**Background**

University labs and schools that teach legged locomotion need a two-legged humanoid robot that really runs, ready to use from a catalogue. Students program it, and now and then it falls or has to be caught. We expect to sell 300 a year.

**Goals**

- Run at 2.5 m/s on a flat, hard floor, and walk for 2 hours on one charge.
- Step forward, back and sideways, and turn on the spot.
- Swing the arms for balance and raise them overhead. Each arm carries 1 kg at its end at full reach. The hands need not grip.
- Take a landing of 750 N on one foot.
- See obstacles ahead.
- Know its own posture at switch-on, without a homing run.
- Let a person walking behind cut the power to the joints with one press, while the computer goes on recording.
- Let the user change the battery without opening the body, with one hand tool at most.

**Constraints**

- Height when standing straight: 1.35 m at most, so that an adult can reach over it and steady it.
- Mass with battery: 35 kg at most, so that two people can lift it.
- Supply: 48 V nominal, to suit the labs' bench supplies. No circuit may exceed 60 V DC.
- Use: dry indoor rooms.
- Between runs it hangs from the lab's gantry by two hooks, each 12 mm thick.
- Processes and suppliers are open.

## Design

## What the legs have to carry

I design for 30 kg, or 294 N. The 750 N landing is then about two and a half times body weight.

- **Knee.** With a 245 mm thigh, a 272 mm shin and the knee bent 66°, the line from hip to ankle passes 140 mm from the knee. That asks for 750 × 0.14 = 105 N m on landing, and 41 N m standing on one leg.
- **Hip, sideways.** With the foot under the body's middle, the force passes 80 mm from the hip's roll axis: 60 N m landing, 24 N m standing.
- **Ankle.** A force 76 mm ahead of the ankle, at the sole's tip, asks for 57 N m landing, 22 N m standing.
- **Arm.** 1 kg at 320 mm asks for 3.1 N m. An arm of about 1.9 kg, centred at half reach, adds 3 N m.
- **Speed.** At three steps a second a leg swings through about 100° in a third of a second, which peaks near 8 rad/s.

## Where the drives sit

Five axes a leg (three at the hip, knee, ankle pitch) and four an arm meet the list of motions. That makes 18.

| Choice | Taken | Alternative | Why it loses |
|---|---|---|---|
| Knee drive | On the hip axis, with a rod to the knee | At the knee | Its motor, gears and bearing, 0.78 kg, add 0.047 kg m² to the leg that the hip must swing |
| Hip yaw and roll | Both slanted 45° | Yaw upright, roll level | Roll alone would take 24 N m standing; slanted, each takes 17, so each motor has half the copper heat |
| Gearing | Planetary, 20:1 at hip pitch and knee | Strain wave, 50:1 | Even with the motor shortened to two fifths, the magnet ring's inertia at the joint rises from 0.05 to 0.13 kg m², which every landing must spin up |
| Ankle | Pitch only | Pitch and roll | A second drive and rod in each shin; the floor is flat |

The slant has a price: turning a foot takes both hip drives together.

## Eighteen drives in three diameters

All drives share one layout: frameless motor, planetary gears, output bearing, and a driver board under the rear cover.

| Drive | Where | Diameter, mm | Needed, standing / peak, N m | Given, rated / peak, N m |
|---|---|---|---|---|
| Large, 4 | Hip pitch, knee | 110 | 41 / 105 (knee) | 51 / 120 |
| Medium, 4 | Hip yaw, roll | 88 | 17 / 42 | 30 / 70 |
| Ankle, 2 | Calf | 58 | 22 / 57 | 25 / 64 |
| Small, 8 | Arms | 58 | 6 / – | 12 / 28 |

The large drive gives 6.5 N m × 20 × 0.92 = 120 N m, and reaches 20 rad/s. At hip pitch, 120 N m lets a landing force miss the axis by 160 mm.

Each board reads the rotor's magnet and a second magnet on a thin quill. The quill brings the output's angle back through the hollow shaft, so no homing is needed.

## Rods that never reach dead centre

Crank and lever are equally long, 40 mm at the knee and 22 mm at the ankle, so the joint turns as its drive does. The knee's range is 135°, which leaves 22.5° to dead centre at each end. The rod force is 120 / 0.04 = 3 kN in mid-stroke and 7.8 kN at the ends. The rod's weakest section, two strips of 5 × 10 mm beside the bush in its eye, sees 78 MPa. I estimate buckling at 15 kN. In the ankle's rod, 5.8 kN on two strips of 3 × 8 mm makes 121 MPa. Notches and fatigue are still to be worked out for both, and so is the bending that the offset between its eyes adds in the ankle's rod.

A belt would fold the knee further, but the calf meets the thigh just past 135° anyway.

A single-sided crank would tilt the output bearing with 7.8 kN × 22.5 mm = 176 N m. So each crank has a second cheek, and a journal that runs in the limb's other half. Two needle cups at the knee share 7.8 + 0.75 kN, or 4.3 kN each when the foot lands square, against 9.4 kN static.

## Trunk, battery and stopping

Two 5 mm frame plates join the base plate, shoulder mounts and neck deck; the front one also carries the battery tray. Two M6 eye bolts in the deck have 20 mm eyes for the gantry hooks. A depth camera looks out of the collar.

The 48 V, 9 Ah pack slides onto a floating plug from behind, and two M4 screws hold it. The stop button on the back opens a contactor that feeds only the drives. Braking pushes energy back into the supply, so from 57 V a chopper switches in a 2.2 ohm resistor, which takes 1.5 kW for a second.

## Leads across moving joints

Each limb has one chain of 48 V and CAN from drive to drive. A clip on either side of every crossed axis keeps pull and bending off the plugs. Between clips lies a service loop: 160 mm at hip yaw, 225 mm at hip pitch, 73 mm at the knee. The loops are exposed and can snag; guards for them are still to be drawn.

## Making 300 a year

| Pieces | Material | Process | What it asks of the shape |
|---|---|---|---|
| Thigh and shin halves, yoke, hip brackets, foot | 7075-T6 | Milled | Limbs split in the rods' plane, so that their rooms open to a cutter |
| Cranks, rods | 7075-T6 | Milled | Hardened pins, lined bushes |
| Drive housings, covers | 6061-T6 | Turned, then milled | Round bodies; 5,400 of each a year |
| Arm brackets, upper arms, forearms | 6061-T6 | Milled | Open pockets |
| Front and back frames | 6061-T6 | Laser-cut | Flat, 5 mm |
| Trunk and head shells, collar | PC-ABS V0 | Injection moulded, painted | 2.5 mm walls, draft |
| Soles, ball hands | Natural rubber | Moulded | Plain parting |

Limb castings would save metal, but bearing seats, drive seats and parting faces would still need milling. 300 a year is few for moulds; I accept them for the double-curved shells with their bosses.

Students handle the limbs, and milling alone would leave the halves with square outer edges. Their drawings therefore ask for a 0.5 mm chamfer on each, which the model leaves out.

## Building and opening it

Drives are built on the bench. Pelvis and trunk come next, then each leg from the hip outward. The shin, with its drive and foot, goes into the outer thigh half, and that half closes the leg. The knee pin locates the two shin halves; a dowel in a slot only stops them turning, so its two milled distances need not agree. The lever's pin fits both halves too, so its distance from the knee pin must agree to 0.02 mm.

A driver board comes out with its rear cover. A knee drive comes out only once the thigh is opened, because its screws face inward.

## Check against the brief

| Target | Verdict |
|---|---|
| 2.5 m/s | To be tested; hip pitch turns at over twice the speed needed |
| 2 h walking | To be tested; 432 Wh allows 216 W, of which computer, fan and contactor take about 29 W |
| Steps, turning, raised arms | To be tested: the axes allow them, but without ankle roll a sideways step lands on the foot's edge. How wide a step that allows must be worked out first; if too little, the ankle needs a roll axis |
| 1 kg per arm | Met: 6 of 12 N m. A load strapped to the ball could slip off, so it is screwed to an M5 thread in the forearm's tip, reached through the ball. With its centre 50 mm beyond the ball's, it asks for 0.5 N m more |
| 750 N landing | Met by calculation, within limits that the controller keeps at the knee. The sole ends 76 mm ahead of the ankle, where the landing asks for 57 of 64 N m; a toe 102 mm out would ask for 77. The short foot leaves less to balance on. With the force in line from ankle to hip, the knee holds it up to 76° of bend, and the controller keeps it below 68° on landing (108 of 120 N m). If the force acts at the heel's end, 58 mm behind that line, the limit is 40°: 750 × (0.088 + 0.058) = 110 N m. These margins of about a tenth, at knee and ankle, rest on assumed gear efficiencies, so the drives' torque is still to be measured |
| Sees ahead | Not shown yet: the depth camera's view past the chest's rim, and its range against the stopping distance from 2.5 m/s, need working out |
| Posture at switch-on | Met. At the ends of a full turn, -180° and 180° would read alike, so the stops of shoulder pitch and yaw leave only 356° of travel |
| Stop with one press | Met; the computer stays on, but gets no joint angles, as the driver boards lose power too |
| Battery change | Met: two screws, one long key |
| 1.35 m | Met: 1,195 mm |
| 35 kg | Met: 30 kg |
| 48 V bench supply | Open: it takes an adapter to the battery's plug, as the robot has no input of its own. The adapter isn't in the model yet. It must come with the robot and hold a diode, so that braking can't push current into the bench supply |
| 60 V | Full pack 54.6 V; hard braking to be tested. At 60 V the resistor takes 60² / 2.2 = 1.6 kW, but a hip pitch and a knee drive can return up to 2 × 120 × 20 = 4,800 W before losses, so its size must be settled first |
| Dry rooms | Met; the vents are open |
| Gantry hooks | They fit: 12 mm in 20 mm eyes. Above each eye, the flat back of the head ends about 16 mm ahead of the eye's centre, and a hook that lies foremost in its eye takes 10 of them. A rounder head would leave 6 mm, which the hook alone fills. Slings may still rub on the head: to be tested |
| Falls and catches | Not shown. Hanging puts 15 kg on each eye bolt, rated for 75; the jerk of a catch and the blow of a fall are to be calculated |

Weak spots:

- There are no brakes. When the drives are cut, the robot sinks down, so somebody must hold it or it must hang. A slow fold is missed so far. For it, the driver boards' electronics must be fed ahead of the contactor, so that they can then short the motors' windings. How slowly the legs then fold is to be worked out, and so are the further core in every lead, its pin in every plug and its feed on the power board. The model below doesn't have this yet, and its release waits for it.
- The thigh meets the yoke from 38° of hip roll or 121° of pitch, and the legs can touch before the yaw stops. The controller prevents both while the drives have power; for when they are cut, buffers must be added.
- The shoulder yaw lead bends tightly at the end of its travel, to an estimated 2.2 diameters. Moving leads commonly ask for 7 or more, so the loop or the travel must change before its life is tested.

design.py (build123d, millimetres) builds the pieces and their assembly, and ends with product, the parts list, where each made piece names the folder of its shop programs. Its other words: bodies: what moves as one, the first standing still; joins: how the copies of a body hold; joints: a tree, each at 0 in the pose drawn; stops: copies that meet at the end of a range; loops: pins that close a linkage; couples: gears, screws, belts and cables; followers: pushed along until they touch; cables: drawn only; order: each copy with the way it comes from, and how far; show: about six seconds of the product at work; yearly: how many are made in a year; spec: the ratings, loads, sizes and flows of such a product; drives: what moves each axis; tools: tool points with their payload; balances: it walks, flies, swims or balances. Part 1 of 4:

FILE: design.py
import math
from bisect import bisect
from collections import defaultdict
from functools import cache
from itertools import accumulate
from types import SimpleNamespace as Sizes

from build123d import *


LEAN, SWAY = 8, 1.5
POSE = {
    "left": {"hip yaw": -5, "hip roll": 7, "hip pitch": 85, "knee": 66, "ankle": 20, "shoulder pitch": -60, "shoulder roll": 23, "shoulder yaw": 21, "elbow": 125},
    "right": {"hip yaw": -2, "hip roll": 1, "hip pitch": -19, "knee": 53, "ankle": -6, "shoulder pitch": 82, "shoulder roll": 15, "shoulder yaw": 10, "elbow": 72},
}
# The calf meets the thigh just past the knee's range, and the forearm its bracket just past the elbow's. The hip axes do not reach their ends
# in every pose: the controller keeps the thigh off the yoke (from 38 degrees of roll or 121 of pitch) and one leg off the other.
RANGE = {
    "hip yaw": (-50, 70), "hip roll": (-45, 60), "hip pitch": (-55, 125), "knee": (0, 135), "ankle": (-65, 55),
    "shoulder pitch": (-177, 177), "shoulder roll": (0, 180), "shoulder yaw": (-177, 177), "elbow": (-130, 130),
}
OVERRUN = 1  # the stops of hip yaw, straight knee, ankle, shoulder pitch and shoulder yaw lie so far past the range
SIDES = {"left": 1, "right": -1}

# ---------------------------------------------------------------- screws and fits: screws are of class 10.9, and those of drives and limbs go in with medium threadlocker
PITCH = {2: 0.4, 2.5: 0.45, 3: 0.5, 4: 0.7, 5: 0.8, 6: 1.0}
CORE = {2: 1.6, 2.5: 2.05, 3: 2.5, 4: 3.3, 5: 4.2, 6: 5.0}
CLEAR = {2: 2.4, 2.5: 2.9, 3: 3.4, 4: 4.5, 5: 5.5, 6: 6.6}
HEAD = {2: 3.8, 2.5: 4.5, 3: 5.5, 4: 7, 5: 8.5, 6: 10}  # ISO 4762
SINK = {2: 4.6, 2.5: 5.5, 3: 6.5, 4: 8, 5: 10, 6: 11}
CONE = 2.24  # head of ISO 10642, in diameters
LEAD = 0.5  # lead-in chamfer
PLAY = 0.05  # pilots and spigots
TIGHT, SLIP = 0.03, 0.03  # press fits (a hardened pin that stands free has its hole reamed so much under size), and seats that are bonded with retaining compound
PILOT = 1.5  # depth of the recess that centres a link on its drive
B688, B6801 = (8, 16, 5, 10.6), (12, 21, 5, 14.9)  # bore, outside, width, inner ring
BUSH_WALL, BUSH_FLANGE, RUN = 1, 0.95, 0.04  # wrapped bushes with a PTFE lining, ISO 3547; RUN: play of a pin in a bush or needle cup
OVERSIZE = 0.045  # bushes take their size in the seat
PIVOT_UNDER, PIVOT_SEAT_UNDER = 0.02, 0.06  # a pin that runs in a bush is ground to f6: so much under size are the pin, and the hole that it is pressed into

# ---------------------------------------------------------------- joint drives: z = 0 is the output face, the drive lies behind it
COVER_Z, COVER_WALL, SPIGOT = -46, 1.5, 1.5
NOSE_Z, LIP_Z = -2, -4.5
GEAR_SEAT_Z, SHIELD_Z, SHIELD_T, HUB_Z = -23, -25, 2, -37
ROTOR_BEARING_Z = (-30, -35)  # rear faces of the two rotor bearings
STATOR_Z, ROTOR_Z, WEB_Z, TAIL_Z = (-43.5, -30), (-42, -31.5), -38.5, -43.5
SUN_Z, SUN_SEAT = -25, 7  # its rear face, and the most that the rotor shaft enters it
KNURL_TIGHT, THIN_KNURL_TIGHT = 0.05, 0.02  # the knurl's oversize in the sun, less in the thin suns of the 41 mm sets
ROTOR_MAGNET, OUTPUT_MAGNET = (15, 20, 1.5), (2, 5, 2)  # bore, outside, thickness
ROTOR_SENSOR_D = ROTOR_MAGNET[1] + 1  # the rotor's sensor lies on this circle, where the ring's field is as strong across it as along it
BOARD_T, BOARD_M = 1.6, 2  # pins are clipped to 1.5 on the motor's side
LEAD_FRAME_T, STATOR_PEG, PEG_ANGLE, SENSE_PIN, MOTOR_SOCKET_H = 1.5, 2.3, 45, 0.6, 4.5
LEDGE, HEAT_PAD_T = 2.2, 1.5  # the cover comes this near to the board over the bridge, whose transistors are 1 high
WIPER_T, WIPER_SQUEEZE = 1, 0.15
# A drive's plug takes a lead in and a lead out. They are spliced in its moulded body, which grips their jackets; its contacts carry that one drive's current.
# pins: x, y and hole of plus, minus and the CAN pair, from the socket's mouth
DRIVE_PLUG = Sizes(name="Drive", kind="XT30 2+2, 60 V 15 A, 30 A peak", w=18, h=6, socket=8, plug=16, nose=5, grams=3, pins=((-6, -6, 2), (-1, -6, 2), (4, -6, 0.9), (6.5, -6, 0.9)))
LARGE_PLUG = Sizes(name="Large drive", kind="XT60 2+2, 60 V 30 A, 60 A peak", w=21, h=8, socket=10, plug=22, nose=7, grams=6, pins=((-7.2, -6, 3), (0, -6, 3), (5, -6, 0.9), (7.5, -6, 0.9)))
LONG_PLUG = Sizes(**vars(LARGE_PLUG) | dict(name="Long drive", plug=30))  # it stands out of the large drives, so that its leads can leave along the drum
LEAD_PITCH, PLUG_SCREW, PLUG_THREAD, FINGER = 10, 3, 3.5, 11  # a screw through the cover holds the plug, so far from the socket's mouth; FINGER: room at each side of it
LEG_PLUG = Sizes(name="Leg", kind="XT120 2+4, 60 V 60 A, 120 A peak", w=24, h=11, socket=14, plug=18, nose=8, grams=11, pitch=14, pin=5)
BATTERY_PLUG = Sizes(name="Battery", kind="XT120, 60 V 60 A, 120 A peak", w=21, h=10, socket=14, plug=12, nose=7, grams=9, pitch=11, pin=5)
BRAKE_PLUG = Sizes(name="Brake", kind="XT30, 60 V 15 A, 30 A peak", w=11, h=6, socket=9, plug=10, nose=5, grams=2, pitch=5, pin=2)
DATA_PLUG = Sizes(name="Data", kind="JST PHD 16-way, 250 V 3 A", w=18, h=6, socket=6, plug=4, nose=4, grams=1)
PANEL_PLUG = Sizes(name="Panel", kind="JST PH 4-way, 100 V 2 A", w=10, h=5, socket=6, plug=4, nose=4, grams=0.5)
FAN_PLUG = Sizes(name="Fan", kind="JST PH 2-way, 100 V 2 A", w=6, h=5, socket=6, plug=4, nose=4, grams=0.3)
USB_PLUG = Sizes(name="USB", kind="USB-C, 5 V 3 A", w=10.5, h=5, plug=13, nose=6.5, grams=2)
# phases: pitch and y of the motor's three contact pins; pin: their diameter; bridge: the field of the transistors; ledge: from y to y
LARGE_BOARD = Sizes(name="Large", d=72, screws=64, angles=(25, 155, 205, 335), phases=(15, -28), pin=2, plug=LARGE_PLUG, bridge=(-13, 24, -18, -4), ledge=(-19, -3))
SMALL_BOARD = Sizes(name="Small", d=45, screws=39, angles=(0, 180), phases=(9, -17.5), pin=1, plug=DRIVE_PLUG, bridge=(-8, 15, -11.5, -3.5), ledge=(-12.5, 6))
# shield: its diameter, and the circle, thread and count of its screws; sun: tip diameter, bore and length of the first stage's
# quill: its length, and the rotor shaft's bore for it; it brings the carrier's angle through the suns and the shaft to the board
LARGE = Sizes(
    name="Large", kin="Large", d=110, length=58, longer=(0, 0), nearer=0, nose=86, shoulder=-14, cap=82, bevel=7,
    mount=(98, 6, 4, 14), out=(46, 6, 5), dowel=6, cover=(104.5, 8, 2),  # bolt circle, count, thread, length of screw
    bearing=(60, 76, 8), bearing_kind="full-complement crossed roller bearing", shield=(90, 83, 2.5, 4), rotor_bearing=B6801, sun=(18, 8, 8), quill=(40, 2.6), stator=(100, 78), rotor=(77, 70),
    board=LARGE_BOARD, gears=None, ratio=20, rated=51, peak=120, speed=1150, motor="48 V 2.8 N m 6.5 N m peak", grams=(290, 95, 300, 95))  # stator, rotor, gears, bearing
MEDIUM = Sizes(
    name="Medium", kin="Medium", d=88, length=58, longer=(0, 0), nearer=0, nose=70, shoulder=-13, cap=78, bevel=5,
    mount=(80, 6, 4, 12), out=(38, 4, 5), dowel=4, cover=(82.5, 8, 2),
    bearing=(50, 66, 8), bearing_kind="full-complement crossed roller bearing", shield=(76, 71, 2.5, 8), rotor_bearing=B6801, sun=(18, 8, 8), quill=(40, 2.6), stator=(78, 58), rotor=(57, 50),
    board=LARGE_BOARD, gears=None, ratio=25, rated=30, peak=70, speed=920, motor="48 V 1.3 N m 3.1 N m peak", grams=(195, 65, 210, 80))
# The 41 mm gear sets have one ring for all stages, and case-hardened suns and planets. stages, from the motor on: the sun's teeth, the count of planets, their face width
SMALL_GEARS = Sizes(module=0.4, ring=90, stages=((18, 3, 2.5), (18, 3, 7)))
ANKLE_GEARS = Sizes(module=0.5, ring=72, stages=((20, 4, 2), (28, 4, 3), (28, 5, 8)))
RING_RELIEF, CAGE_GAP = 1.5, 0.5  # the teeth begin so far behind the output bearing; ring and first sun clear the carrier's cage by so much


def gear_ratio(gears):
    return round(math.prod(1 + gears.ring / sun for sun, _, _ in gears.stages), 2)


def sun_tip(gears):
    return gears.module * (gears.stages[0][0] + 2)


def ring_tip(gears):
    return gears.module * (gears.ring - 2)


SMALL = Sizes(
    name="Small", kin="Small", d=58, length=56, longer=(0, 0), nearer=0, nose=46, shoulder=-12, cap=54, bevel=2,
    mount=(52, 4, 3, 12), out=(20, 4, 4), dowel=3, cover=(54, 4, 2),
    bearing=(30, 41, 5), bearing_kind="crossed roller bearing", shield=(49, 45, 2, 4), rotor_bearing=B688, sun=(sun_tip(SMALL_GEARS), 4, 3.8), quill=(40, 2.4), stator=(50, 30), rotor=(29.2, 23),
    board=SMALL_BOARD, gears=SMALL_GEARS, ratio=gear_ratio(SMALL_GEARS), rated=12, peak=28, speed=690, motor="48 V 0.36 N m 0.85 N m peak", grams=(85, 22, 95, 21))
# The ankle's drive is a small one with a third gear stage and a longer motor, and shares the other pieces with its kin. It holds a 750 N landing on the tip of the sole (57 N m).
# longer: in front of the bearing shield and behind it; nearer: its motor comes so much nearer to the shield
# Its output bearing shares the rod's force with the crank's journal: a sealed ball bearing, which also takes the place of lip and wiper.
ANKLE = Sizes(**vars(SMALL) | dict(
    name="Ankle", longer=(4.5, 1.5), nearer=2.5, mount=(52, 8, 3, 12), out=(22, 6, 4), dowel=4, bearing=(30, 42, 7), bearing_kind="deep groove ball bearing 61806-2RS",
    sun=(sun_tip(ANKLE_GEARS), 5, 3.3), quill=(45, 2.6), gears=ANKLE_GEARS, ratio=gear_ratio(ANKLE_GEARS), rated=25, peak=64, motor="48 V 0.5 N m 1.25 N m peak", grams=(112, 30, 145, 26)))
COLLAR = 5  # the clamp ring on the output is this much larger than the carrier
RING_FACE = -2.5  # face of the ring that a drive is screwed to
COVER_SEAT_Z = -50  # under the heads of the cover's screws

# ---------------------------------------------------------------- pelvis: the trunk's origin is the middle of the waist
HIP_X, HIP_Y, HIP_Z, HIP_TILT = 80, 11, -84, 45  # output face of the left yaw drive
YOKE_R, YOKE_WAIST, YOKE_HOLLOW = 47, 42, 200
YOKE_SCREWS = (-28, -10, 4)
YOKE_FLUTES, FLUTE_PITCH, FLUTE_Y, FLUTE_W, FLUTE_L = 5, 14, 27, 7, 16
CHEEK_X, CHEEK_T, CHEEK_FRONT, CHEEK_BACK, CHEEK_DROP = 26, 12, -44, 30, -58
CHEEK_SCREWS = (-22, 0, 20)
APRON_W, APRON_T, APRON_TOP, APRON_WINDOW, APRON_SILL, APRON_SCREWS = 70, 7, -3.5, 38, -45, (-27, -38)
IMU, IMU_Z, IMU_SCREWS = (38, 20, 32), -28, (14, -20)
ROLL_OUT, ROLL_H, PITCH_OUT, PITCH_H = 9.5, 70, 7, 73  # output face and height of the next drive, on the two hip brackets
HIP_FOOT, HIP_NECK, FOOT_T, ROOT_R, RING_RIM = 62, 46, 7, 6.5, 2.5
YAW_ROOT, YAW_BLEND = 74, 18  # both faces of the yaw bracket's upright run into its foot with this radius: the hip's 120 N m bend it with under 100 MPa
YAW_LUG, YAW_LUG_R, YAW_PIN_R, YAW_PIN = 19.5, 44, 41, (6, 18)  # half the angle of the lug that meets two pins in the yoke

# ---------------------------------------------------------------- legs: x back, y up, z outward from the plane of the rods
THIGH, SHIN, ANKLE_H = 245, 272, 42
HIP_R, KNEE_R, THIGH_WALL = 59, 26, 4
THIGH_OUT, THIGH_IN, WEDGE, KNEE_HALF, WEDGE_Y = 45, -17.5, -39, 25, -44
THIGH_FRONT, THIGH_BACK, THIGH_HOLLOW = (-115, -48, -62), (-14, -96, 60), (86, -180, -60)  # circles of the outline
THIGH_WAIST = (78, -52, -32)
TAPER_Y, THIGH_BEVEL = -62, 8
THIGH_SCREWS, THIGH_DOWELS, PILLAR = ((-25, -84), (-18, -137), (-8, -192)), ((-3, -102), (-3, -164)), 14
THIGH_PIN, THIGH_PIN_DEPTH = (6, 16), 9  # the dowels between the halves
DOWEL_FLOAT = 0.5  # a dowel floats so far each way in its slot
CABLE_SLOTS, CABLE_SLOT_L, CABLE_SLOT_W = ((13, -90), (8.5, -186)), 28, 10  # the ankle's lead runs inside the thigh
KNEE_OUT, KNEE_CRANK, LEVER_ANGLE = 14, 40, 22.5
TONGUE, TONGUE_R, TONGUE_LUG, SIDE_GAP = 12, 18, -23, 0.5  # the lug meets the thigh's front wall when the knee is straight
# Each crank has two cheeks, and a journal that runs in the limb's inner half: its pin is in double shear, and the rod doesn't tilt the drive's output bearing.
# pin, journal: diameter and length; neck: width and length at each end of the shank; bridge: radius round the journal and round the two screws that tie the cheeks
# At 120 N m the knee rod carries 3 kN in mid-stroke and 7.8 kN at either end of the range; it buckles at 15 kN.
KNEE_ROD = Sizes(length=THIGH, t=10, eye=12, neck=(11, 62), belly=(20, 100), step=0, pin=(12, 24), journal=(14, 28), bridge=(8.3, 5), cheek=5, bush=5, screws=(14, 35))
KNEE_CUP, KNEE_CUP_DEPTH, KNEE_BARREL, KNEE_SHIM = (15, 21, 12), 9.5, 16, (28, 0.45)  # needle cups BK 1512, 9.4 kN static each
KNEE_CUP_SEAT = KNEE_CUP[1] - 0.04  # R7: a drawn cup takes its size and its hold from its seat in the aluminium
ROD_SLOT_Y = -26  # from here down the knee rod stands out of the thigh's back
CALF_Y, CALF_R, SHIN_FRONT, SHIN_WALL, SHIN_ROOM = -86, 33, -34, 3, 15
ANKLE_R, ANKLE_HALF, CALF_HALF, SHIN_BEVEL, SHIN_TAPER_Y = 16, 19, 31, 4, -104
SHIN_SLANT_Y = (CALF_Y + 18, -12)  # it thins toward the knee between these
INNER_HALF, BULGE, BULGE_R = 27, 36, 62  # the inner half is slimmer, with a round bulge over the crank
SHIN_BOSSES, SHIN_BOSS_X, SHIN_TOP_SCREW, SHIN_DOWEL = (-150, -186, -222), 10.5, (-25, -36), 1
SHIN_PIN, SHIN_PIN_DEPTH = (5, 12), 7  # the dowel between the halves
SLOT_Y, SLOT_Z, ANKLE_GAP_Y = -205, (5.5, 9.5), -243  # SLOT_Z: depth in the outer and the inner half
ANKLE_OUT, ANKLE_CRANK, ANKLE_LEVER_ANGLE, CALF_ROOM, CALF_ROOM_R, ROD_ROOM_Y = 12, 22, 5, 20, 31, -180
# At 64 N m the ankle rod carries 2.9 kN in mid-stroke and 5.8 kN at either end of the range; it buckles at 12 kN. step: its upper eye lies further in
ANKLE_ROD = Sizes(length=SHIN + CALF_Y, t=9, eye=8, neck=(10, 35), belly=None, step=14.5, pin=(8, 20), journal=(8, 24), bridge=(5.3, 4.5), cheek=4.5, bush=6, screws=(12, 30))
EYE_BUSH, ANKLE_PIN, ANKLE_BUSH = (15, 4.5), (10, 32), (18, 7)  # the flanged bushes, by flange and length
FORK_HALF, FORK_WIDE, FORK_SLOT, FORK_TOE, FORK_HEEL, FORK_BRIDGE, FORK_SCREWS = 9, 14, 10, -48, 30, -14, (-3, 17)
SOLE_SCREWS, SOLE_SCREW_Y, SOLE_SINK = (-38, 38), 16, 5
PLATE_TOP, PLATE_T, PLATE_W, PLATE_HEEL, PLATE_TOE = -26, 7, 48, 52, -50
SOLE_W, SOLE_HEEL, SOLE_TOE, SOLE_R, SOLE_EDGE, TOE_CAP = 64, 58, -76, 26, 6, 7

# ---------------------------------------------------------------- arms
SHOULDER_X, SHOULDER_Z, SHOULDER_TILT = 104, 227, 15  # output face of the left pitch drive
ARM_OUT, ARM_H, ARM_FOOT, ARM_RING, RAIL, RAIL_TOP = 26, 52, 46, 62, 5, 34
CRADLE_BACK = 21  # the rails end here, so that a clip on them lies in line with the drive's plug
UPPER_L, UPPER_OFFSET, UPPER_WAIST = 92, -32, 40
FOREARM, FOREARM_Z, FOREARM_ROOT, FOREARM_W, WRIST, WRIST_BEVEL, FOREARM_REACH = 176, -18, 44, 30, 16, 3.5, -28
FOREARM_HOLE, FOREARM_HOLE_Y = 4.5, -52  # across the root of the bar
BALL_D, BALL_SOCKET = 39, 22
LOAD_THREAD = (5, 12)  # in the forearm's tip, for the load; it is reached through the ball
# Shoulder pitch and yaw make almost a whole turn, whose ends would read alike, so their stop has lost motion: a dog in an arc slot of the bracket runs in a groove of the ring, and meets a pin there.
DOG_R, DOG_D, DOG_COLLAR, DOG_GROOVE, DOG_TONGUE, DOG_PIN_L = 27, 4, (7, 0.9), 2.5, 6, 8

# ---------------------------------------------------------------- trunk: x to its left, y back, z up
WALL, SEAM, DRAFT, PIN_DRAFT = 2.5, 0.3, 0.025, 0.012  # drafts are slopes
CHEST = [(-1.5, 76, 56, 64, 3), (14, 90, 66, 78, 3), (42, 99, 77, 88, 3.1), (95, 103, 84, 94, 3.2), (165, 106, 86, 97, 3.2),  # height, half width, back, front, fullness
         (208, 110, 84, 96, 3.2), (287, 110, 78, 88, 3.2)]
CHEST_ENDS = dict(start=(4, "flat"), end=(54, "dome"))
FLOOR_R = 3  # inside, where a shell's wall meets its flat floor
SKULL = [(293, 41, 20, 74, 2.3), (334, 50, 28, 88, 2.3), (364, 57, 28, 97, 2.3), (386, 60, 28, 100, 2.3), (445, 60, 28, 98, 2.3)]  # flat at the back, to clear the gantry's hooks
SKULL_ENDS = dict(start=(20, "dome"), end=(46, "dome"))
NECKLINE = ((0, 0, 55), (-22, -56, 28), (22, -56, 28))
FRAME_Y, FRAME_T, BASE_Z, BASE_T, BASE_W, DECK_Z, DECK_T, DECK_W = 32, 5, 3, 10, 110, 238, 8, 76
BASE_SCREWS, DECK_SCREWS, TRAY_SCREWS = (-44, -12, 12, 44), (-16, 16), (-54, 54)
MOUNT_Z, MOUNT_H, MOUNT_SCREW = (-22, -10), 62, 24
CHEST_SCREWS, BACK_SCREWS, BOSS_D, BOSS_FLOOR = ((86, 88), (86, 155)), ((72, 58), (66, 216)), 11, 3
SHOULDER_HOLE, ARMPIT_X, ARMPIT_Z, SERVICE_Z = 68, 105, 168, 136
AIR_SLIT = (-46, 108, 164)  # in the right flank: y, and z of its ends
SERVICE_PLUG = (-142, 80, 95)
GROMMET = (4.2, 8, 12, 1.5)  # bore, neck, flange, lip
SLEEVE_WALL, FAN_LEAD_X, FAN_LEAD_D = 1.5, -39, 12  # rubber linings of the cable holes
BATTERY_W, BATTERY_NOSE, BATTERY_Y, BATTERY_Z, BATTERY_LUG, BATTERY_SCREW = 174, 140, (24, 130), (100, 162), 184, (60, 173)
TRAY_T, TRAY_BACK, TRAY_W, TRAY_RAMP = 8, 64, 132, 3  # the tray and the battery's nose both have the ramp
DOCK_Y, DOCK_SCREW, DOCK_EAR = (8, 23.5), (16, 16), 4  # the plug that the battery slides onto
POWER_BOARD, POWER_Z, POWER_HOLES, SPACER = (116, 84), 86, (52, 36), 6
CONTACTOR, CONTACTOR_Y, CONTACTOR_PINS, CONTACTOR_PIN = (38, 33, 36), 9, (7, 11), 4
FUSE_X, FUSE_Y, FUSE_PIN = 26, (-3, -21), 4  # the holders of the legs' fuses
BRAKE, BRAKE_AT, BRAKE_EAR, BRAKE_SCREW = (36, 46, 20), (50, 57), 2, 28  # the braking resistor, inside the back frame
COMPUTER, COMPUTER_Z, COMPUTER_HOLES = (110, 76, 30), 172, (48, 31)
RECEIVER, RECEIVER_Y, RECEIVER_SCREW = (46, 26, 12), -10, 19
FAN, FAN_T, FAN_Z, FAN_HOLES = 50, 15, 56, 20
VENTS, VENT_PITCH, VENT_W, VENT_L = 7, 9, 4, 40
BUTTON_X, BUTTON_Z, BUTTON_Y, BUTTON_D, BUTTON_L, BUTTON_PAD = 28, 228, 84, 16, 22, 32
NECK_Y, NECK_D, NECK_TOP, NECK_BORE, NECK_SCREWS = -20, 34, 374, 24, 23
HEAD_SCREWS, HEAD_TAB_Z, BOND_LINE = ((0, 344), (0, 366)), 392, 0.08
COLLAR_T, COLLAR_SCREW, CONE_D, CONE_TOP = 2.5, (7, 26), (80, 44), 284
EYE_AT, EYE_M, EYE_THREAD, EYE_FOOT, EYE_BORE, EYE_D = (28, 22), 6, 13, (20, 6), 20, 36  # two eye bolts DIN 580 behind the neck, to lift and hang it by
CAMERA, CAMERA_Y, CAMERA_Z = (66, 18, 16), -70, 260  # width, depth, height

# ---------------------------------------------------------------- the limbs' leads: a P-clip grips each on both sides of every axis that it crosses, so no plug takes its pull or its bending
LEG_LEAD, ANKLE_LEAD, ARM_LEAD = 7, 5, 4  # diameters; two ETFE cores for 48 V of 4, 2.5 and 1.3 mm2, and a CAN pair
CLIP_W, CLIP_WALL, CLIP_FOOT, CLIP_REACH, CLIP_GRIP = 7, 1.5, 1, 6, 0.3  # CLIP_REACH: from the screw to the lead; CLIP_GRIP: the lining's bore is so much under the lead
CLIP_M, CLIP_SCREW, CLIP_THREAD = 3, 6, 5.75
COVER_CLIP, SMALL_COVER_CLIP = (0, -11), (24.5, 0)  # covers are tapped where they are thick: over the ledge, or behind a boss of the board
STANDOFF, STANDOFF_AT, STANDOFF_FLATS, STANDOFF_STUD, STANDOFF_THREAD = 30, (86, 176), 5.5, 6, 8  # it holds a clip behind the armpit's grommet


# ================================================================ helpers
def sin(degrees):
    return math.sin(math.radians(degrees))


def cos(degrees):
    return math.cos(math.radians(degrees))


def circle_of(d, count, start=0, x=0, y=0):
    return [(x + d / 2 * cos(start + 360 * k / count), y + d / 2 * sin(start + 360 * k / count)) for k in range(count)]


def corners_of(x, y):
    return [(x, y), (-x, y), (-x, -y), (x, -y)]


def above(points, z):
    """Places of holes that are drilled downward from the height z."""
    return [Pos(x, y, z) for x, y in points]


def below(points, z):
    """Places of holes that are drilled upward from the height z."""
    return [Pos(x, y, z) * Rot(180, 0, 0) for x, y in points]


def facing(points, way):
    """Places of holes in a face that looks that way."""
    return [Plane(p, z_dir=way).location for p in points]


def drill(places, d, depth):
    with Locations(*places):
        Cylinder(d / 2, depth, align=(Align.CENTER, Align.CENTER, Align.MAX), mode=Mode.SUBTRACT)


def tap(places, m, depth):
    drill(places, m, depth)
    drill(places, CORE[m], depth + 2 * PITCH[m])


def counterbore(places, m, sink, depth):
    drill(places, SINK[m], sink)
    drill(places, CLEAR[m], depth)


def lead_in(places, d, size=LEAD):
    with Locations(*places):
        Cone(d / 2 - 0.2, d / 2 + size, size + 0.2, align=(Align.CENTER, Align.CENTER, Align.MAX), mode=Mode.SUBTRACT)


def countersink(places, m, depth):
    drill(places, CLEAR[m], depth)
    lead_in(places, CLEAR[m], (CONE * m - CLEAR[m]) / 2)


def seat(places, d, depth):
    drill(places, d, depth)
    lead_in(places, d)


def post(points, d, z0, z1, mode=Mode.ADD):
    with Locations(*above(points, min(z0, z1))):
        Cylinder(d / 2, abs(z1 - z0), align=(Align.CENTER, Align.CENTER, Align.MIN), mode=mode)


def slab(face, z0, z1, mode=Mode.ADD, on=Plane.XY):
    extrude(on.offset(min(z0, z1)) * face, amount=abs(z1 - z0), dir=on.z_dir, mode=mode)


def pocket(face, z0, z1, on=Plane.XY):
    slab(face, z0, z1, Mode.SUBTRACT, on)


def facet(a, b, c, side):
    """Cuts away what lies beyond the plane through three points, toward +z or -z."""
    normal = (Vector(b) - Vector(a)).cross(Vector(c) - Vector(a))
    split(bisect_by=Plane(a, z_dir=normal * math.copysign(1, normal.Z * side)), keep=Keep.BOTTOM)


def belt(*circles):
    """The outline that runs anticlockwise round circles (x, y, r); a negative r is a hollow, and 0 a corner."""
    normals = [math.atan2(b[1] - a[1], b[0] - a[0]) - math.acos((a[2] - b[2]) / math.dist(a[:2], b[:2])) for a, b in zip(circles, circles[1:] + circles[:1])]
    at = lambda c, t: Vector(c[0] + c[2] * math.cos(t), c[1] + c[2] * math.sin(t))
    edges = []
    for k, c in enumerate(circles):
        start, end = normals[k - 1], normals[k]
        sweep = math.copysign((end - start) * math.copysign(1, c[2]) % math.tau, c[2])
        if c[2] and 1e-6 < abs(sweep) < math.tau - 1e-6:
            edges.append(Edge.make_three_point_arc(at(c, start), at(c, start + sweep / 2), at(c, end)))
        edges.append(Edge.make_line(at(c, end), at(circles[(k + 1) % len(circles)], end)))
    return Face(Wire(edges))


def panel(x0, x1, y0, y1, r=0):
    return belt((x0 + r, y0 + r, r), (x1 - r, y0 + r, r), (x1 - r, y1 - r, r), (x0 + r, y1 - r, r))


def half_section(*corners):
    """Half the section of a turned piece, from corners (diameter, z) or (diameter, z, chamfer)."""
    spots = [Vector(c[0] / 2, 0, c[1]) for c in corners]
    points = []
    for k, c in enumerate(corners):
        points += [spots[k] + (other - spots[k]).normalized() * c[2] for other in (spots[k - 1], spots[(k + 1) % len(spots)])] if len(c) > 2 else [spots[k]]
    return Face(Wire.make_polygon(points))


def bush(inner, outer, z0, z1, edge=0.3):
    with BuildPart() as ring:
        revolve(half_section((inner, z0, edge), (outer, z0, edge), (outer, z1, edge), (inner, z1, edge)), Axis.Z)
    return ring.part


def mirrored(part):
    with BuildPart() as other_hand:
        add(part.mirror(Plane.XY))
    return other_hand.part


def pivot_seat(pin):
    return round(pin - PIVOT_SEAT_UNDER, 2)


def bush_bore(pin):
    return pin - PIVOT_UNDER + RUN


def mount_holes(size, x=0, y=0):
    return circle_of(*size.mount[:2], 180 / size.mount[1], x, y)


def output_holes(size):
    return circle_of(*size.out[:2], 45 if size.out[1] == 4 else 0)


def output_dowel(size):
    return [(0, size.out[0] / 2)]


def drive_seat(size, at, lead=True, deeper=0):
    """The bore and the counterbored holes by which a link holds the drive that lies at that place."""
    face = at * Pos(0, 0, RING_FACE)
    drill([face], size.nose, RING_FACE - size.shoulder)
    if lead:
        lead_in([at * Pos(0, 0, size.shoulder) * Rot(180, 0, 0)], size.nose)
    counterbore([face * p for p in above(mount_holes(size), 0)], size.mount[2], size.mount[2] + 0.5 + deeper, RING_FACE - size.shoulder)


def output_seat(size, at, thickness, heads="proud", screws=None, dowel_depth=None):
    """The pilot, dowel hole and screw holes by which a link sits on the output of the drive that lies at that place."""
    m = size.out[2]
    seat([at * p for p in below([(0, 0)], -PILOT)], size.bearing[0] + COLLAR, PILOT)
    drill([at * p for p in below(output_dowel(size), 0)], size.dowel, dowel_depth or thickness)
    holes = [at * p for p in above(screws or output_holes(size), thickness)]
    if heads == "sunk":
        counterbore(holes, m, m, thickness)
    elif heads == "flush":
        countersink(holes, m, thickness)
    else:
        drill(holes, CLEAR[m], thickness)


def dog_track(at, pins):
    """The groove for a stop dog in the ring round the drive that lies at that place, with holes for the pin at those angles."""
    face = Plane(at * Pos(0, 0, RING_FACE))
    with BuildSketch(mode=Mode.PRIVATE) as groove:
        Circle(DOG_R + DOG_D / 2 + 0.1)
        Circle(DOG_R - DOG_D / 2 - 0.1, mode=Mode.SUBTRACT)
    pocket(groove.sketch, -DOG_GROOVE, 0, face)
    drill([face.location * Rot(0, 0, angle) * Pos(DOG_R, 0) for angle in pins], DOG_D - TIGHT, DOG_PIN_L + 0.2)


def section(x, y0, y1, z0, z1, n, mid, side, tilt):
    """Half the outline of a shell across X at x: y0 to y1 wide, from mid to z1 or z0. n: 2 is an ellipse, 3 is full. Its flanks and its plane lean, for draft."""
    half, high = (y1 - y0) / 2, (z1 if side > 0 else z0) - mid
    turns = [k * math.pi / 400 for k in range(401)]
    rise = [abs(math.sin(t)) ** (2 / n) * high if 0 < k < 400 else 0 for k, t in enumerate(turns)]
    fine = [Vector(x + tilt * side * (mid + h), (half - DRAFT * abs(h)) * math.copysign(abs(math.cos(t)) ** (2 / n), math.cos(t)), mid + h) for t, h in zip(turns, rise)]
    run = [0, *accumulate((b - a).length for a, b in zip(fine, fine[1:]))]
    spots = [(bisect(run, s := run[-1] * k / 12) - 1, s) for k in range(1, 12)]
    points = [fine[0], *(fine[i] + (fine[i + 1] - fine[i]) * ((s - run[i]) / (run[i + 1] - run[i])) for i, s in spots), fine[-1]]
    ways = [Vector(way * tilt, -DRAFT, way * side).normalized() * (run[-1] / 12) for way in (1, -1)]
    return Wire([Edge.make_spline(points, ways, parameters=list(range(13)), scale=False), Edge.make_line(fine[-1], fine[0])])


def rounded(row, depth, how):
    """Rows that close an end over depth: a dome, or flat with an edge of that radius."""
    x, y0, y1, z0, z1, n = row
    out = []
    for f in (0.12, 0.2, 0.3, 0.4, 0.5, 0.6, 0.7, 0.8, 0.87, 0.93, 0.97, 0.99, 1):
        shrink, edge = (f, 0) if how == "dome" else (1, abs(depth) * (1 - f))
        out.append((x + depth * (1 - math.sqrt(1 - f * f)), y0 * shrink + edge, y1 * shrink - edge, z0 * shrink + edge, z1 * shrink - edge, n))
    return out


def even(rows, count=32):
    """Rows at even steps, on curves that pass through the given ones and never overshoot them."""
    steps = [math.hypot(b[0] - a[0], max(abs(v - u) for u, v in zip(a[1:5], b[1:5]))) for a, b in zip(rows, rows[1:])]
    rates = [[(v - u) / h for u, v in zip(a, b)] for a, b, h in zip(rows, rows[1:], steps)]
    slopes = [rates[0], *([2 * p * q / (p + q) if p * q > 0 else 0 for p, q in zip(a, b)] for a, b in zip(rates, rates[1:])), rates[-1]]
    out = []
    for i in range(count):
        s, k = i * sum(steps) / (count - 1), 0
        while k < len(steps) - 1 and s > steps[k]:
            s, k = s - steps[k], k + 1
        t, h = s / steps[k], steps[k]
        out.append([(1 + 2 * t) * (1 - t) ** 2 * a + t * (1 - t) ** 2 * h * p + t * t * (3 - 2 * t) * b + t * t * (t - 1) * h * q for a, b, p, q in zip(rows[k], rows[k + 1], slopes[k], slopes[k + 1])])
    return out


def skin(rows, side, wall=0, y=0, start=None, end=None):
    """The front (1) or back (-1) half of an upright smooth body that is parted at y; with wall, the room inside, which reaches 1 past the parting."""
    rows = [(z, -half, half, -back, front, n) for z, half, back, front, n in rows]
    slope = lambda k, i: (rows[min(k + 1, len(rows) - 1)][i] - rows[max(k - 1, 0)][i]) / (rows[min(k + 1, len(rows) - 1)][0] - rows[max(k - 1, 0)][0])
    rows = [(r[0], *(r[i] + wall * math.hypot(1, slope(k, i)) * (1 if i % 2 else -1) for i in range(1, 5)), r[5]) for k, r in enumerate(rows)]
    for way, (depth, how) in ((1, start), (-1, end)):
        first, *rest = rows[::way]
        rows = (rounded((first[0] + way * wall, *first[1:]), way * max(depth - wall, FLOOR_R), how) + rest)[::way]
    upright = Plane((0, y, 0), x_dir=(0, 0, 1), z_dir=(0, -1, 0))
    low, high = rows[0][0], rows[-1][0]
    return Solid.make_loft([upright * section(*r, -side * bool(wall), side, DRAFT * (low + high - 2 * r[0]) / (high - low)) for r in even(rows)])


# ================================================================ joint drives
def cover_holes(size):
    return circle_of(*size.cover[:2], 180 / size.cover[1])


def shield_holes(size):
    """The stator's peg lies midway between two of them."""
    return circle_of(size.shield[1], size.shield[3], PEG_ANGLE - 180 / size.shield[3])


def board_holes(size):
    return [circle_of(size.board.screws, 1, angle)[0] for angle in size.board.angles]


def phase_pads(size):
    return [(k * size.board.phases[0], size.board.phases[1]) for k in (-1, 0, 1)]


def thermistor_pads(size):
    pitch, y = size.board.phases
    return [(-pitch / 2 + s, y) for s in (1, -1)]


def motor_pins(size):
    """The stator's contact pins, (x, y, diameter), as the board sees them."""
    return [*((x, y, size.board.pin) for x, y in phase_pads(size)), *((x, y, SENSE_PIN) for x, y in thermistor_pads(size))]


def lead_frame(size):
    """From x to x and y to y: the plate on the stator's end that carries its pins."""
    pitch, y = size.board.phases
    return -pitch - 2.5, pitch + 2.5, -size.d / 2, y + 2.5


def stator_peg(size):
    return circle_of(size.shield[1], 1, PEG_ANGLE)


def board_mouth(size):
    return Pos(0, size.board.d / 2 - 2, BOARD_T)


def plug_screw(size):
    return [(0, board_mouth(size).position.Y + PLUG_SCREW)]


def pin_holes(kind, mouth):
    for x, y, d in kind.pins:
        drill([mouth * Pos(x, y)], d, BOARD_T)


def gear_d(size):
    return DRIVES[size.kin].bearing[1]


def bearing_z(size):
    return LIP_Z - DRIVES[size.kin].bearing[2]


def bearing_front(size):
    return bearing_z(size) + size.bearing[2]


def lip_d(size):
    """The housing's lip and the ring gear bear on the output bearing's outer ring only."""
    return gear_d(size) - (3 if size.kin == SMALL.name else 5)


@cache
def make_drive_housing(name):
    size = DRIVES[name]
    gear_seat, stator_seat, end = GEAR_SEAT_Z - size.longer[0], STATOR_Z[1] + size.nearer - size.longer[0], COVER_Z - sum(size.longer)
    if size is ANKLE:  # its bearing goes in from the front
        mouth = (gear_d(size), bearing_z(size), 0.1), (size.bearing[1], bearing_z(size)), (size.bearing[1], NOSE_Z, 0.3)
    else:
        mouth = (size.bearing[1], LIP_Z), (lip_d(size), LIP_Z), (lip_d(size), NOSE_Z)
    with BuildPart() as housing:
        revolve(half_section(
            *mouth, (size.nose - PLAY, NOSE_Z, LEAD), (size.nose - PLAY, size.shoulder), (size.d, size.shoulder, LEAD), (size.d, end, LEAD),
            (size.stator[0], end, 0.3), (size.stator[0], stator_seat), (size.shield[0], stator_seat), (size.shield[0], gear_seat), (gear_d(size), gear_seat, 0.3)), Axis.Z)
        m, length = size.mount[2:]
        tap(above(mount_holes(size), size.shoulder), m, length - (RING_FACE - m - 0.5 - size.shoulder) + 1.5)
        tap(below(shield_holes(size), gear_seat), size.shield[2], 5)
        tap(below(cover_holes(size), end), size.cover[2], 2 * size.cover[2] + 1)
        if size is LARGE:  # at hip pitch and hip yaw, the cover sits a quarter turn round on the housing
            clip_taps("pitch drum", turn=90)
        elif size is MEDIUM:
            clip_taps("hip drum front", "hip drum side", sides=[-1], turn=90)
        elif size is SMALL:
            clip_taps("yaw drum in")
    return housing.part


@cache
def make_bearing_shield(name):
    size = DRIVES[name]
    outside = size.rotor_bearing[1]
    hub, lip, back = outside + 4, outside - 2, SHIELD_Z - SHIELD_T
    with BuildPart() as shield:
        revolve(half_section(
            (outside, SHIELD_Z, 0.3), (size.shield[0] - PLAY, SHIELD_Z, 0.3), (size.shield[0] - PLAY, back), (hub, back), (hub, HUB_Z, 0.3),
            (lip, HUB_Z), (lip, ROTOR_BEARING_Z[1]), (outside, ROTOR_BEARING_Z[1])), Axis.Z)
        drill(above(shield_holes(size), SHIELD_Z), CLEAR[size.shield[2]], SHIELD_T)
        drill(above(stator_peg(size), SHIELD_Z), STATOR_PEG + 0.1, SHIELD_T)
    return shield.part


@cache
def make_rotor_shaft(name):
    """Its front end is knurled, and takes the sun gear on the bench. The quill passes through it, and its tail holds the rotor's magnet."""
    size = DRIVES[name]
    journal, _, _, shoulder = size.rotor_bearing
    web, pinion, boss = size.rotor[1] - PLAY, size.sun[1] + (THIN_KNURL_TIGHT if size.gears else KNURL_TIGHT), ROTOR_MAGNET[1] + 3
    flange, tail = ROTOR_Z[0] - size.longer[1], TAIL_Z - size.longer[1]
    bore, tip = size.quill[1], SUN_Z + min(size.sun[2], SUN_SEAT)
    with BuildPart() as shaft:
        revolve(half_section(
            (bore, tip), (pinion, tip, LEAD), (pinion, SUN_Z - 0.3), (journal, SUN_Z - 0.3, 0.3), (journal, ROTOR_BEARING_Z[1]), (shoulder - 0.4, ROTOR_BEARING_Z[1]),
            (shoulder - 0.4, WEB_Z), (web, WEB_Z, 0.3), (web, flange), (size.rotor[1] + 3, flange), (size.rotor[1] + 3, tail + 0.5), (boss, tail + 0.5), (boss, tail), (bore, tail)), Axis.Z)
        for outside, depth in tail_seats():
            drill(below([(0, 0)], tail), outside, depth)
    return shaft.part


def tail_seats():
    """The seat of the rotor's magnet, and the room in which the output's magnet turns."""
    return [ROTOR_MAGNET[1:], (OUTPUT_MAGNET[1] + 1, OUTPUT_MAGNET[2] + 0.5)]


@cache
def make_clamp_ring(name):
    """Holds the output bearing's inner ring on the carrier, and is the pilot of the next link."""
    size = DRIVES[name]
    return bush(size.bearing[0], size.bearing[0] + COLLAR - PLAY, bearing_front(size), 0)

@cache
def make_drive_cover(name):
    size = DRIVES[name]
    rear, floor, board_z, room, m = -size.length, COVER_WALL - size.length, COVER_Z - BOARD_T, size.board.d + 1, size.cover[2]
    plug, mouth = size.board.plug, board_mouth(size).position.Y
    with BuildPart() as cover:
        revolve(half_section(
            (0, rear), (size.cap, rear), (size.d, rear + size.bevel), (size.d, COVER_Z, LEAD), (size.stator[0] - PLAY, COVER_Z), (size.stator[0] - PLAY, COVER_Z + SPIGOT, 0.3),
            (size.stator[0] - 4, COVER_Z + SPIGOT), (size.stator[0] - 4, board_z), (0, board_z)), Axis.Z)
        for z, spared in ((board_z - LEDGE, []), (floor, [size.board.ledge, (mouth - 1, room)])):  # the ledge takes the bridge's heat
            with BuildSketch(Plane.XY.offset(z)) as electronics:
                Circle(room / 2)
                with Locations(*board_holes(size)):
                    Circle(HEAD[BOARD_M] / 2 + 0.8, mode=Mode.SUBTRACT)
                with Locations(*(Rot(0, 0, angle) * Pos(size.board.screws / 2 + 5, 0) for angle in size.board.angles)):
                    Rectangle(10, HEAD[BOARD_M] + 1.6, mode=Mode.SUBTRACT)
                for y0, y1 in spared:
                    add(panel(-room, room, y0, y1), mode=Mode.SUBTRACT)
                fillet([v for v in electronics.vertices() if abs(math.hypot(v.X, v.Y) - room / 2) < 0.01 and abs(v.Y) > 0.01], 2.2)
            extrude(amount=board_z - z, mode=Mode.SUBTRACT)
        pocket(panel(-plug.w / 2 - 0.1, plug.w / 2 + 0.1, mouth - plug.socket - 2, size.d), board_z - plug.h, 0)  # way in for the plug
        drill(below(plug_screw(size), rear), CLEAR[BOARD_M], board_z - plug.h - rear)
        tap(above(board_holes(size), board_z), BOARD_M, 4)
        with BuildSketch(Plane.XY.offset(rear)):
            with PolarLocations(size.cover[0] / 2 + 5, size.cover[1], 180 / size.cover[1]):
                SlotCenterToCenter(10, SINK[m])
            if plug is LARGE_PLUG:  # the rim is cut down beside the plug, for the fingers
                add(panel(-plug.w / 2 - FINGER, plug.w / 2 + FINGER, size.cap / 2, size.d, 2.5))
        extrude(amount=COVER_SEAT_Z - rear, mode=Mode.SUBTRACT)
        drill(above(cover_holes(size), COVER_Z), CLEAR[m], COVER_Z - COVER_SEAT_Z)
        tap(below(both([SMALL_COVER_CLIP]) if size is SMALL else [COVER_CLIP], rear), CLIP_M, CLIP_THREAD)
    return cover.part


@cache
def make_driver_board(name):
    size = DRIVES[name]
    with BuildPart() as board:
        post([(0, 0)], size.board.d, 0, BOARD_T)
        drill(above(board_holes(size), BOARD_T), BOARD_M + 0.2, BOARD_T)
        for x, y, d in motor_pins(size):
            drill([Pos(x, y, BOARD_T)], d + 0.4, BOARD_T)
        pin_holes(size.board.plug, board_mouth(size))
    return board.part


@cache
def make_motor_socket(name):
    """Spring contacts that the stator's pins enter through the board, as the cover goes on."""
    size = DRIVES[name]
    with BuildPart() as socket:
        slab(belt(*((x, y, size.board.pin / 2 + 1.4) for x, y in phase_pads(size)[::2])), BOARD_T, BOARD_T + MOTOR_SOCKET_H)
        for x, y, d in motor_pins(size):
            drill([Pos(x, y, BOARD_T + MOTOR_SOCKET_H)], d, MOTOR_SOCKET_H)
    return socket.part


@cache
def make_heat_pad(name):
    with BuildPart() as pad:
        slab(panel(*DRIVES[name].board.bridge, 1), BOARD_T + LEDGE - HEAT_PAD_T, BOARD_T + LEDGE)
    return pad.part


@cache
def make_stator(name):
    """Its winding and thermistor end in five contact pins; a peg clocks it on the bearing shield."""
    size = DRIVES[name]
    front, end, board = STATOR_Z[1] + size.nearer, STATOR_Z[0] - size.longer[1], COVER_Z - size.longer[1]
    with BuildPart() as stator:
        slab(panel(*lead_frame(size)), end - LEAD_FRAME_T, end)
        post([(0, 0)], sum(size.stator) / 2 + 2, end - LEAD_FRAME_T, end, Mode.INTERSECT)
        add(bush(size.stator[1], size.stator[0] - PLAY, end, front, edge=0.4))
        if size.nearer:  # the heads of the shield's screws lie between its coil ends
            drill(above(shield_holes(size), front), HEAD[size.shield[2]] + 2, size.shield[2])
        for x, y, d in motor_pins(size):
            post([(-x, y)], d, board - BOARD_T - MOTOR_SOCKET_H + 0.5, end)
        post(stator_peg(size), STATOR_PEG, front, SHIELD_Z - 0.3)
    return stator.part


@cache
def make_magnet_ring(name):
    size = DRIVES[name]
    return bush(*size.rotor[::-1], ROTOR_Z[0] - size.longer[1], ROTOR_Z[1] + size.nearer)


@cache
def make_ring_gear(name):
    size = DRIVES[name]
    outside, flange, gear_seat, back = gear_d(size) - PLAY, size.shield[0] - 0.3, GEAR_SEAT_Z - size.longer[0], SHIELD_Z - size.longer[0]
    relief, sun_hole = bearing_z(size) - RING_RELIEF, max(size.sun[0], size.rotor_bearing[3]) + 2
    teeth = [(ring_tip(size.gears), back + 0.8), (ring_tip(size.gears), relief), (lip_d(size), relief)] if size.gears else [(lip_d(size), back + 0.8)]
    with BuildPart() as gear:
        revolve(half_section(
            (lip_d(size), bearing_z(size)), (outside, bearing_z(size), 0.3), (outside, gear_seat), (flange, gear_seat, 0.3), (flange, back),
            (sun_hole, back), (sun_hole, back + 0.8), *teeth), Axis.Z)
        drill(above(shield_holes(size), gear_seat), CLEAR[size.shield[2]], gear_seat - back)
    return gear.part


def output_depth(size):
    return 2 * size.out[2] + 2


@cache
def make_carrier(name):
    size = DRIVES[name]
    journal, back, floor = size.bearing[0] - SLIP, SHIELD_Z + 1.3 - size.longer[0], SUN_Z + size.sun[2] + (CAGE_GAP if size.gears else 1) - size.longer[0]
    cage = ring_tip(size.gears) - 2 * CAGE_GAP if size.gears else size.bearing[0] + COLLAR
    with BuildPart() as carrier:
        revolve(half_section(
            (0, 0), (journal, 0, LEAD), (journal, bearing_z(size)), (cage, bearing_z(size)), (cage, back), (size.sun[0] + 1, back), (size.sun[0] + 1, floor), (0, floor)), Axis.Z)
        seat(below([(0, 0)], floor), OUTPUT_MAGNET[0] + SLIP, TAIL_Z - sum(size.longer) + size.quill[0] - floor)
        if size.gears:  # the quill runs free through the later suns, and is bonded in the output carrier alone
            drill(below([(0, 0)], floor), size.quill[1], bearing_z(size) - RING_RELIEF - floor)
            lead_in(below([(0, 0)], bearing_z(size) - RING_RELIEF), OUTPUT_MAGNET[0], (size.quill[1] - OUTPUT_MAGNET[0]) / 2)
        drill(above(output_holes(size), 0), size.out[2], output_depth(size))
        drill(above(output_dowel(size), 0), size.dowel, 6)
    return carrier.part


@cache
def make_sun_gear(name):
    size = DRIVES[name]
    teeth, bore, length = size.sun
    hub, front = size.rotor_bearing[3] - 0.4, SUN_Z + length
    with BuildPart() as sun:
        revolve(half_section((bore, SUN_Z, 0.3), (hub, SUN_Z), (hub, SHIELD_Z + 0.5), (teeth, SHIELD_Z + 0.5), (teeth, front, 0.3), (bore, front)), Axis.Z)
    return sun.part


@cache
def make_output_bearing(name, ring):
    """Both rings are bedded in retaining compound, on their seats and their faces, which leaves them no end float."""
    size = DRIVES[name]
    bore, outside, _ = size.bearing
    middle = (bore + outside) / 2
    return bush(*((bore, middle - 0.3) if ring == "inner" else (middle + 0.3, outside - SLIP)), bearing_z(size), bearing_front(size))


@cache
def make_wiper(name):
    """A rubber ring in the housing's lip that is squeezed onto the clamp ring."""
    size = DRIVES[name]
    runs_on = size.bearing[0] + COLLAR
    with BuildPart() as wiper:
        post([(0, 0)], lip_d(size) - SLIP, 0, WIPER_T)
        drill(above([(0, 0)], WIPER_T), round(runs_on - PLAY - WIPER_SQUEEZE * (lip_d(size) - runs_on), 1), WIPER_T)
    return wiper.part


def keyed_nose(kind):
    """The section of a plug's nose; one corner is cut off, so that it goes in one way only."""
    half = kind.w / 2 - 1
    return belt((-half, 1, 0), (half, 1, 0), (half, kind.h - 2, 0), (half - 1, kind.h - 1, 0), (-half, kind.h - 1, 0))


def make_socket(kind):
    """Its mouth lies at y = 0, and looks along +y."""
    with BuildPart() as socket:
        slab(panel(-kind.w / 2, kind.w / 2, -kind.socket, 0), 0, kind.h)
        pocket(keyed_nose(kind), 0, kind.nose, Plane.XZ)
    return socket.part


def make_plug(kind):
    with BuildPart() as plug:
        slab(panel(-kind.w / 2, kind.w / 2, 0.2, kind.h, 1.5), -kind.plug, 0, on=Plane.XZ)
        slab(keyed_nose(kind), 0, kind.nose - 0.3, on=Plane.XZ)
        if kind in (DRIVE_PLUG, LARGE_PLUG, LONG_PLUG):  # a threaded insert
            drill([Pos(0, PLUG_SCREW, kind.h)], BOARD_M, PLUG_THREAD)
    return plug.part


DRIVES = {size.name: size for size in (LARGE, MEDIUM, SMALL, ANKLE)}


# ================================================================ brackets between two drives: z = 0 lies on the output of the first, the second looks along +y
def next_drive(out, height):
    return Pos(0, out, height) * Rot(-90, 0, 0)


FRONT = Plane.XZ  # x across, y up; its z runs along -y
SIDE = Plane.YZ  # x back, y up; its z runs along +x


def make_hip_yaw_bracket():
    ring, y0, y1 = MEDIUM.d / 2 + RING_RIM, ROLL_OUT + MEDIUM.shoulder, ROLL_OUT + RING_FACE
    half, top = HIP_FOOT / 2, FOOT_T + YAW_BLEND
    upright = belt((-half, -PILOT, 0), (half, -PILOT, 0), (0, ROLL_H, ring))
    with BuildPart() as bracket:
        slab(belt((YAW_ROOT / 2, y0, 0), (YAW_ROOT / 2, y1, 0), (0, 0, half), (-YAW_ROOT / 2, y1, 0), (-YAW_ROOT / 2, y0, 0), (0, 0, half)), -PILOT, top)
        slab(upright, -HIP_FOOT, HIP_FOOT, Mode.INTERSECT, FRONT)
        for y, s in ((y0, -1), (y1, 1)):
            pocket(belt((y + s * YAW_BLEND, top, YAW_BLEND), (y + s * HIP_FOOT, top, YAW_BLEND)), -HIP_FOOT, HIP_FOOT, SIDE)
        slab(upright, -y1, -y0, on=FRONT)
        flank = lambda s, r, by: Rot(0, 0, s * YAW_LUG) * Pos(s * by, -r)  # of the stop lug
        tips = [(*tuple(flank(s, YAW_LUG_R - 1, -1).position)[:2], 1) for s in (-1, 1)]
        hollows = [(*tuple(flank(s, math.sqrt((HIP_FOOT / 2 + 6.6) ** 2 - 6.5 ** 2), 6.5).position)[:2], -6.5) for s in (-1, 1)]
        slab(belt((0, 0, HIP_FOOT / 2), hollows[0], *tips, hollows[1]), -PILOT, FOOT_T)
        drill(above(output_holes(MEDIUM), top), SINK[MEDIUM.out[2]], YAW_BLEND)
        drive_seat(MEDIUM, next_drive(ROLL_OUT, ROLL_H))
        output_seat(MEDIUM, Pos(), FOOT_T, dowel_depth=top)
        clip_taps("yaw bracket")
    return bracket.part


def make_hip_roll_bracket():
    ring, y0, y1 = LARGE.d / 2 + RING_RIM, PITCH_OUT + LARGE.shoulder, PITCH_OUT + RING_FACE
    with BuildPart() as bracket:
        post([(0, 0)], HIP_FOOT, -PILOT, FOOT_T)
        root = HIP_NECK / 2 + ROOT_R
        slab(belt((-root, FOOT_T, 0), (root, FOOT_T, 0), (root, FOOT_T + 2 * ROOT_R, 0), (0, PITCH_H, ring), (-root, FOOT_T + 2 * ROOT_R, 0)), -y1, -y0, on=FRONT)
        pocket(belt((root, FOOT_T + ROOT_R, ROOT_R), (root + 20, FOOT_T + ROOT_R, ROOT_R)), -y1, -y0, FRONT)
        pocket(belt((-root, FOOT_T + ROOT_R, ROOT_R), (-root - 20, FOOT_T + ROOT_R, ROOT_R)), -y1, -y0, FRONT)
        drive_seat(LARGE, next_drive(PITCH_OUT, PITCH_H))
        output_seat(MEDIUM, Pos(), FOOT_T)
    return bracket.part


DOG_FREE = round(RANGE["shoulder yaw"][1] + OVERRUN - 180 + 2 * math.degrees(math.asin(DOG_D / 2 / DOG_R)), 1)  # the dog's lost motion, each way


def make_arm_bracket():
    """At the shoulder and at the elbow: a cradle whose two rails stiffen the ring."""
    half, y0, y1 = ARM_FOOT / 2, ARM_OUT + SMALL.shoulder, ARM_OUT + RING_FACE
    with BuildPart() as bracket:
        slab(belt((-half, -PILOT, 0), (half, -PILOT, 0), (half + 9, 27.5, -9), (0, ARM_H, ARM_RING / 2), (-half - 9, 27.5, -9)), -y1, CRADLE_BACK, on=FRONT)
        pocket(panel(-ARM_RING, ARM_RING, RAIL_TOP, 2 * ARM_H), -y0, half, FRONT)
        pocket(panel(RAIL - half, half - RAIL, FOOT_T, ARM_H, ROOT_R), -y0, half, FRONT)
        drill(facing([(0, -half, ARM_H)], (0, -1, 0)), SMALL.d + 2, half + y0)
        ends = [(s * DOG_R * sin(DOG_FREE), DOG_R * cos(DOG_FREE), 5) for s in (1, -1)]  # the tongue with the dog's slot
        slab(belt((half, y1, 0), *ends, (-half, y1, 0)), -PILOT, DOG_TONGUE - PILOT)
        with BuildSketch(Plane.XY.offset(-PILOT)):
            SlotArc(Edge.make_circle(DOG_R, start_angle=90 - DOG_FREE, end_angle=90 + DOG_FREE), DOG_D + 0.1)
        extrude(amount=DOG_TONGUE, mode=Mode.SUBTRACT)
        drive_seat(SMALL, next_drive(ARM_OUT, ARM_H))
        output_seat(SMALL, Pos(), FOOT_T)
        clip_taps("shoulder cradle")
    return bracket.part


def make_stop_dog():
    """z = 0 is the face of the ring. Its collar lies in the gap between ring and bracket."""
    collar, t = DOG_COLLAR
    with BuildPart() as dog:
        revolve(half_section((0, 0.2 - DOG_GROOVE), (DOG_D, 0.2 - DOG_GROOVE, 0.3), (DOG_D, 0.05), (collar, 0.05), (collar, 0.05 + t), (DOG_D, 0.05 + t), (DOG_D, 1 + DOG_TONGUE, 0.3), (0, 1 + DOG_TONGUE)), Axis.Z)
    return dog.part


def make_upper_arm():
    y0, y1, half = UPPER_L + SMALL.shoulder, UPPER_L + RING_FACE, ARM_FOOT / 2
    with BuildPart() as arm:
        slab(belt((0, 0, SMALL.d / 2), (UPPER_WAIST / 2 + 80, 50, -80), (half, y0, 0), (half, y1, 0), (-half, y1, 0), (-half, y0, 0), (-UPPER_WAIST / 2 - 80, 50, -80)), -PILOT, FOOT_T)
        slab(belt((half, -PILOT, 0), (-half, -PILOT, 0), (0, UPPER_OFFSET, ARM_RING / 2)), -y1, -y0, on=FRONT)
        pocket(panel(-11, 11, 32, y0 - 6, 6), FOOT_T - 3, FOOT_T)
        drive_seat(SMALL, next_drive(UPPER_L, UPPER_OFFSET), lead=False, deeper=DOG_GROOVE)
        dog_track(next_drive(UPPER_L, UPPER_OFFSET), (0, 180))  # a hole for each hand
        output_seat(SMALL, Pos(), FOOT_T, "sunk")
    return arm.part


def make_forearm():
    """A disc on the elbow drive, and a bevelled bar that reaches across the drive and tapers to the peg for the ball."""
    peg, end, root, half, tip = BALL_D / 2 - FOREARM + 1, BALL_D / 2 - BALL_SOCKET - FOREARM, -FOREARM_ROOT, FOREARM_W / 2, WRIST / 2
    top, bottom = FOREARM_Z + tip, FOREARM_Z - tip
    with BuildPart() as forearm:
        slab(belt((-half, root, 0), (-tip, peg, 0), (3 - tip, end + 3, 3), (tip - 3, end + 3, 3), (tip, peg, 0), (half, root, 0)), FOREARM_REACH, FOOT_T)
        pocket(belt((root, FOOT_T, 0), (end, FOOT_T, 0), (end, top, 0), (peg, top, 0)), -40, 40, SIDE)
        pocket(belt((root, FOREARM_REACH, 0), (peg, bottom, 0), (end, bottom, 0), (end, FOREARM_REACH, 0)), -40, 40, SIDE)
        for s in (1, -1):
            facet((s * half, root, FOOT_T), (s * tip, peg, top - WRIST_BEVEL), (s * (tip - WRIST_BEVEL), peg, top), 1)
            facet((s * (half - 2 * WRIST_BEVEL), root, FOREARM_REACH), (s * tip, peg, bottom + WRIST_BEVEL), (s * (tip - WRIST_BEVEL), peg, bottom), -1)
        slab(belt((0, 0, SMALL.d / 2), (-half, root, 0), (half, root, 0)), -PILOT, FOOT_T)
        drill(facing([(half, FOREARM_HOLE_Y, FOREARM_Z)], (1, 0, 0)), FOREARM_HOLE, FOREARM_W)
        tap(facing([(0, end, FOREARM_Z)], (0, -1, 0)), *LOAD_THREAD)
        output_seat(SMALL, Pos(), FOOT_T, "sunk")
    return forearm.part


def make_ball_hand():
    with BuildPart() as ball:
        Sphere(BALL_D / 2)
        pocket(panel(-WRIST / 2 - 0.1, WRIST / 2 + 0.1, -WRIST / 2 - 0.1, WRIST / 2 + 0.1), BALL_D / 2 - BALL_SOCKET, BALL_D / 2)
        drill(above([(0, 0)], BALL_D / 2 - BALL_SOCKET), CLEAR[LOAD_THREAD[0]], BALL_D)
    return ball.part


# ================================================================ legs
FLIP = Rot(0, 180, 0)
KNEE_DRIVE = Pos(0, 0, KNEE_OUT) * FLIP
HIP_OUTPUT = Pos(0, 0, THIGH_IN + PILOT)
ANKLE_DRIVE = Pos(0, CALF_Y, ANKLE_OUT - ANKLE_ROD.step) * FLIP
LEVER = (KNEE_CRANK * sin(LEVER_ANGLE), -KNEE_CRANK * cos(LEVER_ANGLE))
ANKLE_LEVER = (-ANKLE_CRANK * cos(ANKLE_LEVER_ANGLE), ANKLE_CRANK * sin(ANKLE_LEVER_ANGLE))
THIGH_FLOOR = -KNEE_ROD.t / 2 - KNEE_ROD.cheek - 2 * SIDE_GAP  # of the inner half, under the crank
CALF_FLOOR = -ANKLE_ROD.step - ANKLE_ROD.t / 2 - ANKLE_ROD.cheek - 2 * SIDE_GAP
FORK_Z = TONGUE + SIDE_GAP


def thigh_outline():
    return belt((0, 0, HIP_R), THIGH_FRONT, (0, -THIGH, KNEE_R), THIGH_HOLLOW, THIGH_BACK, THIGH_WAIST)


def cable_slot(more=0):
    return belt(*((0, s * CABLE_SLOT_L / 2, CABLE_SLOT_W / 2 + more) for s in (1, -1)))


def dowel_slot(d, at, pivot):
    """The two end circles of the slot for a dowel that only keeps a half from turning: it points at the round fit that locates the half."""
    along = (Vector(pivot) - Vector(at)).normalized() * DOWEL_FLOAT
    return [(at[0] + s * along.X, at[1] + s * along.Y, (d + SLIP) / 2) for s in (-1, 1)]


THIGH_SLOT = dowel_slot(THIGH_PIN[0], *THIGH_DOWELS)
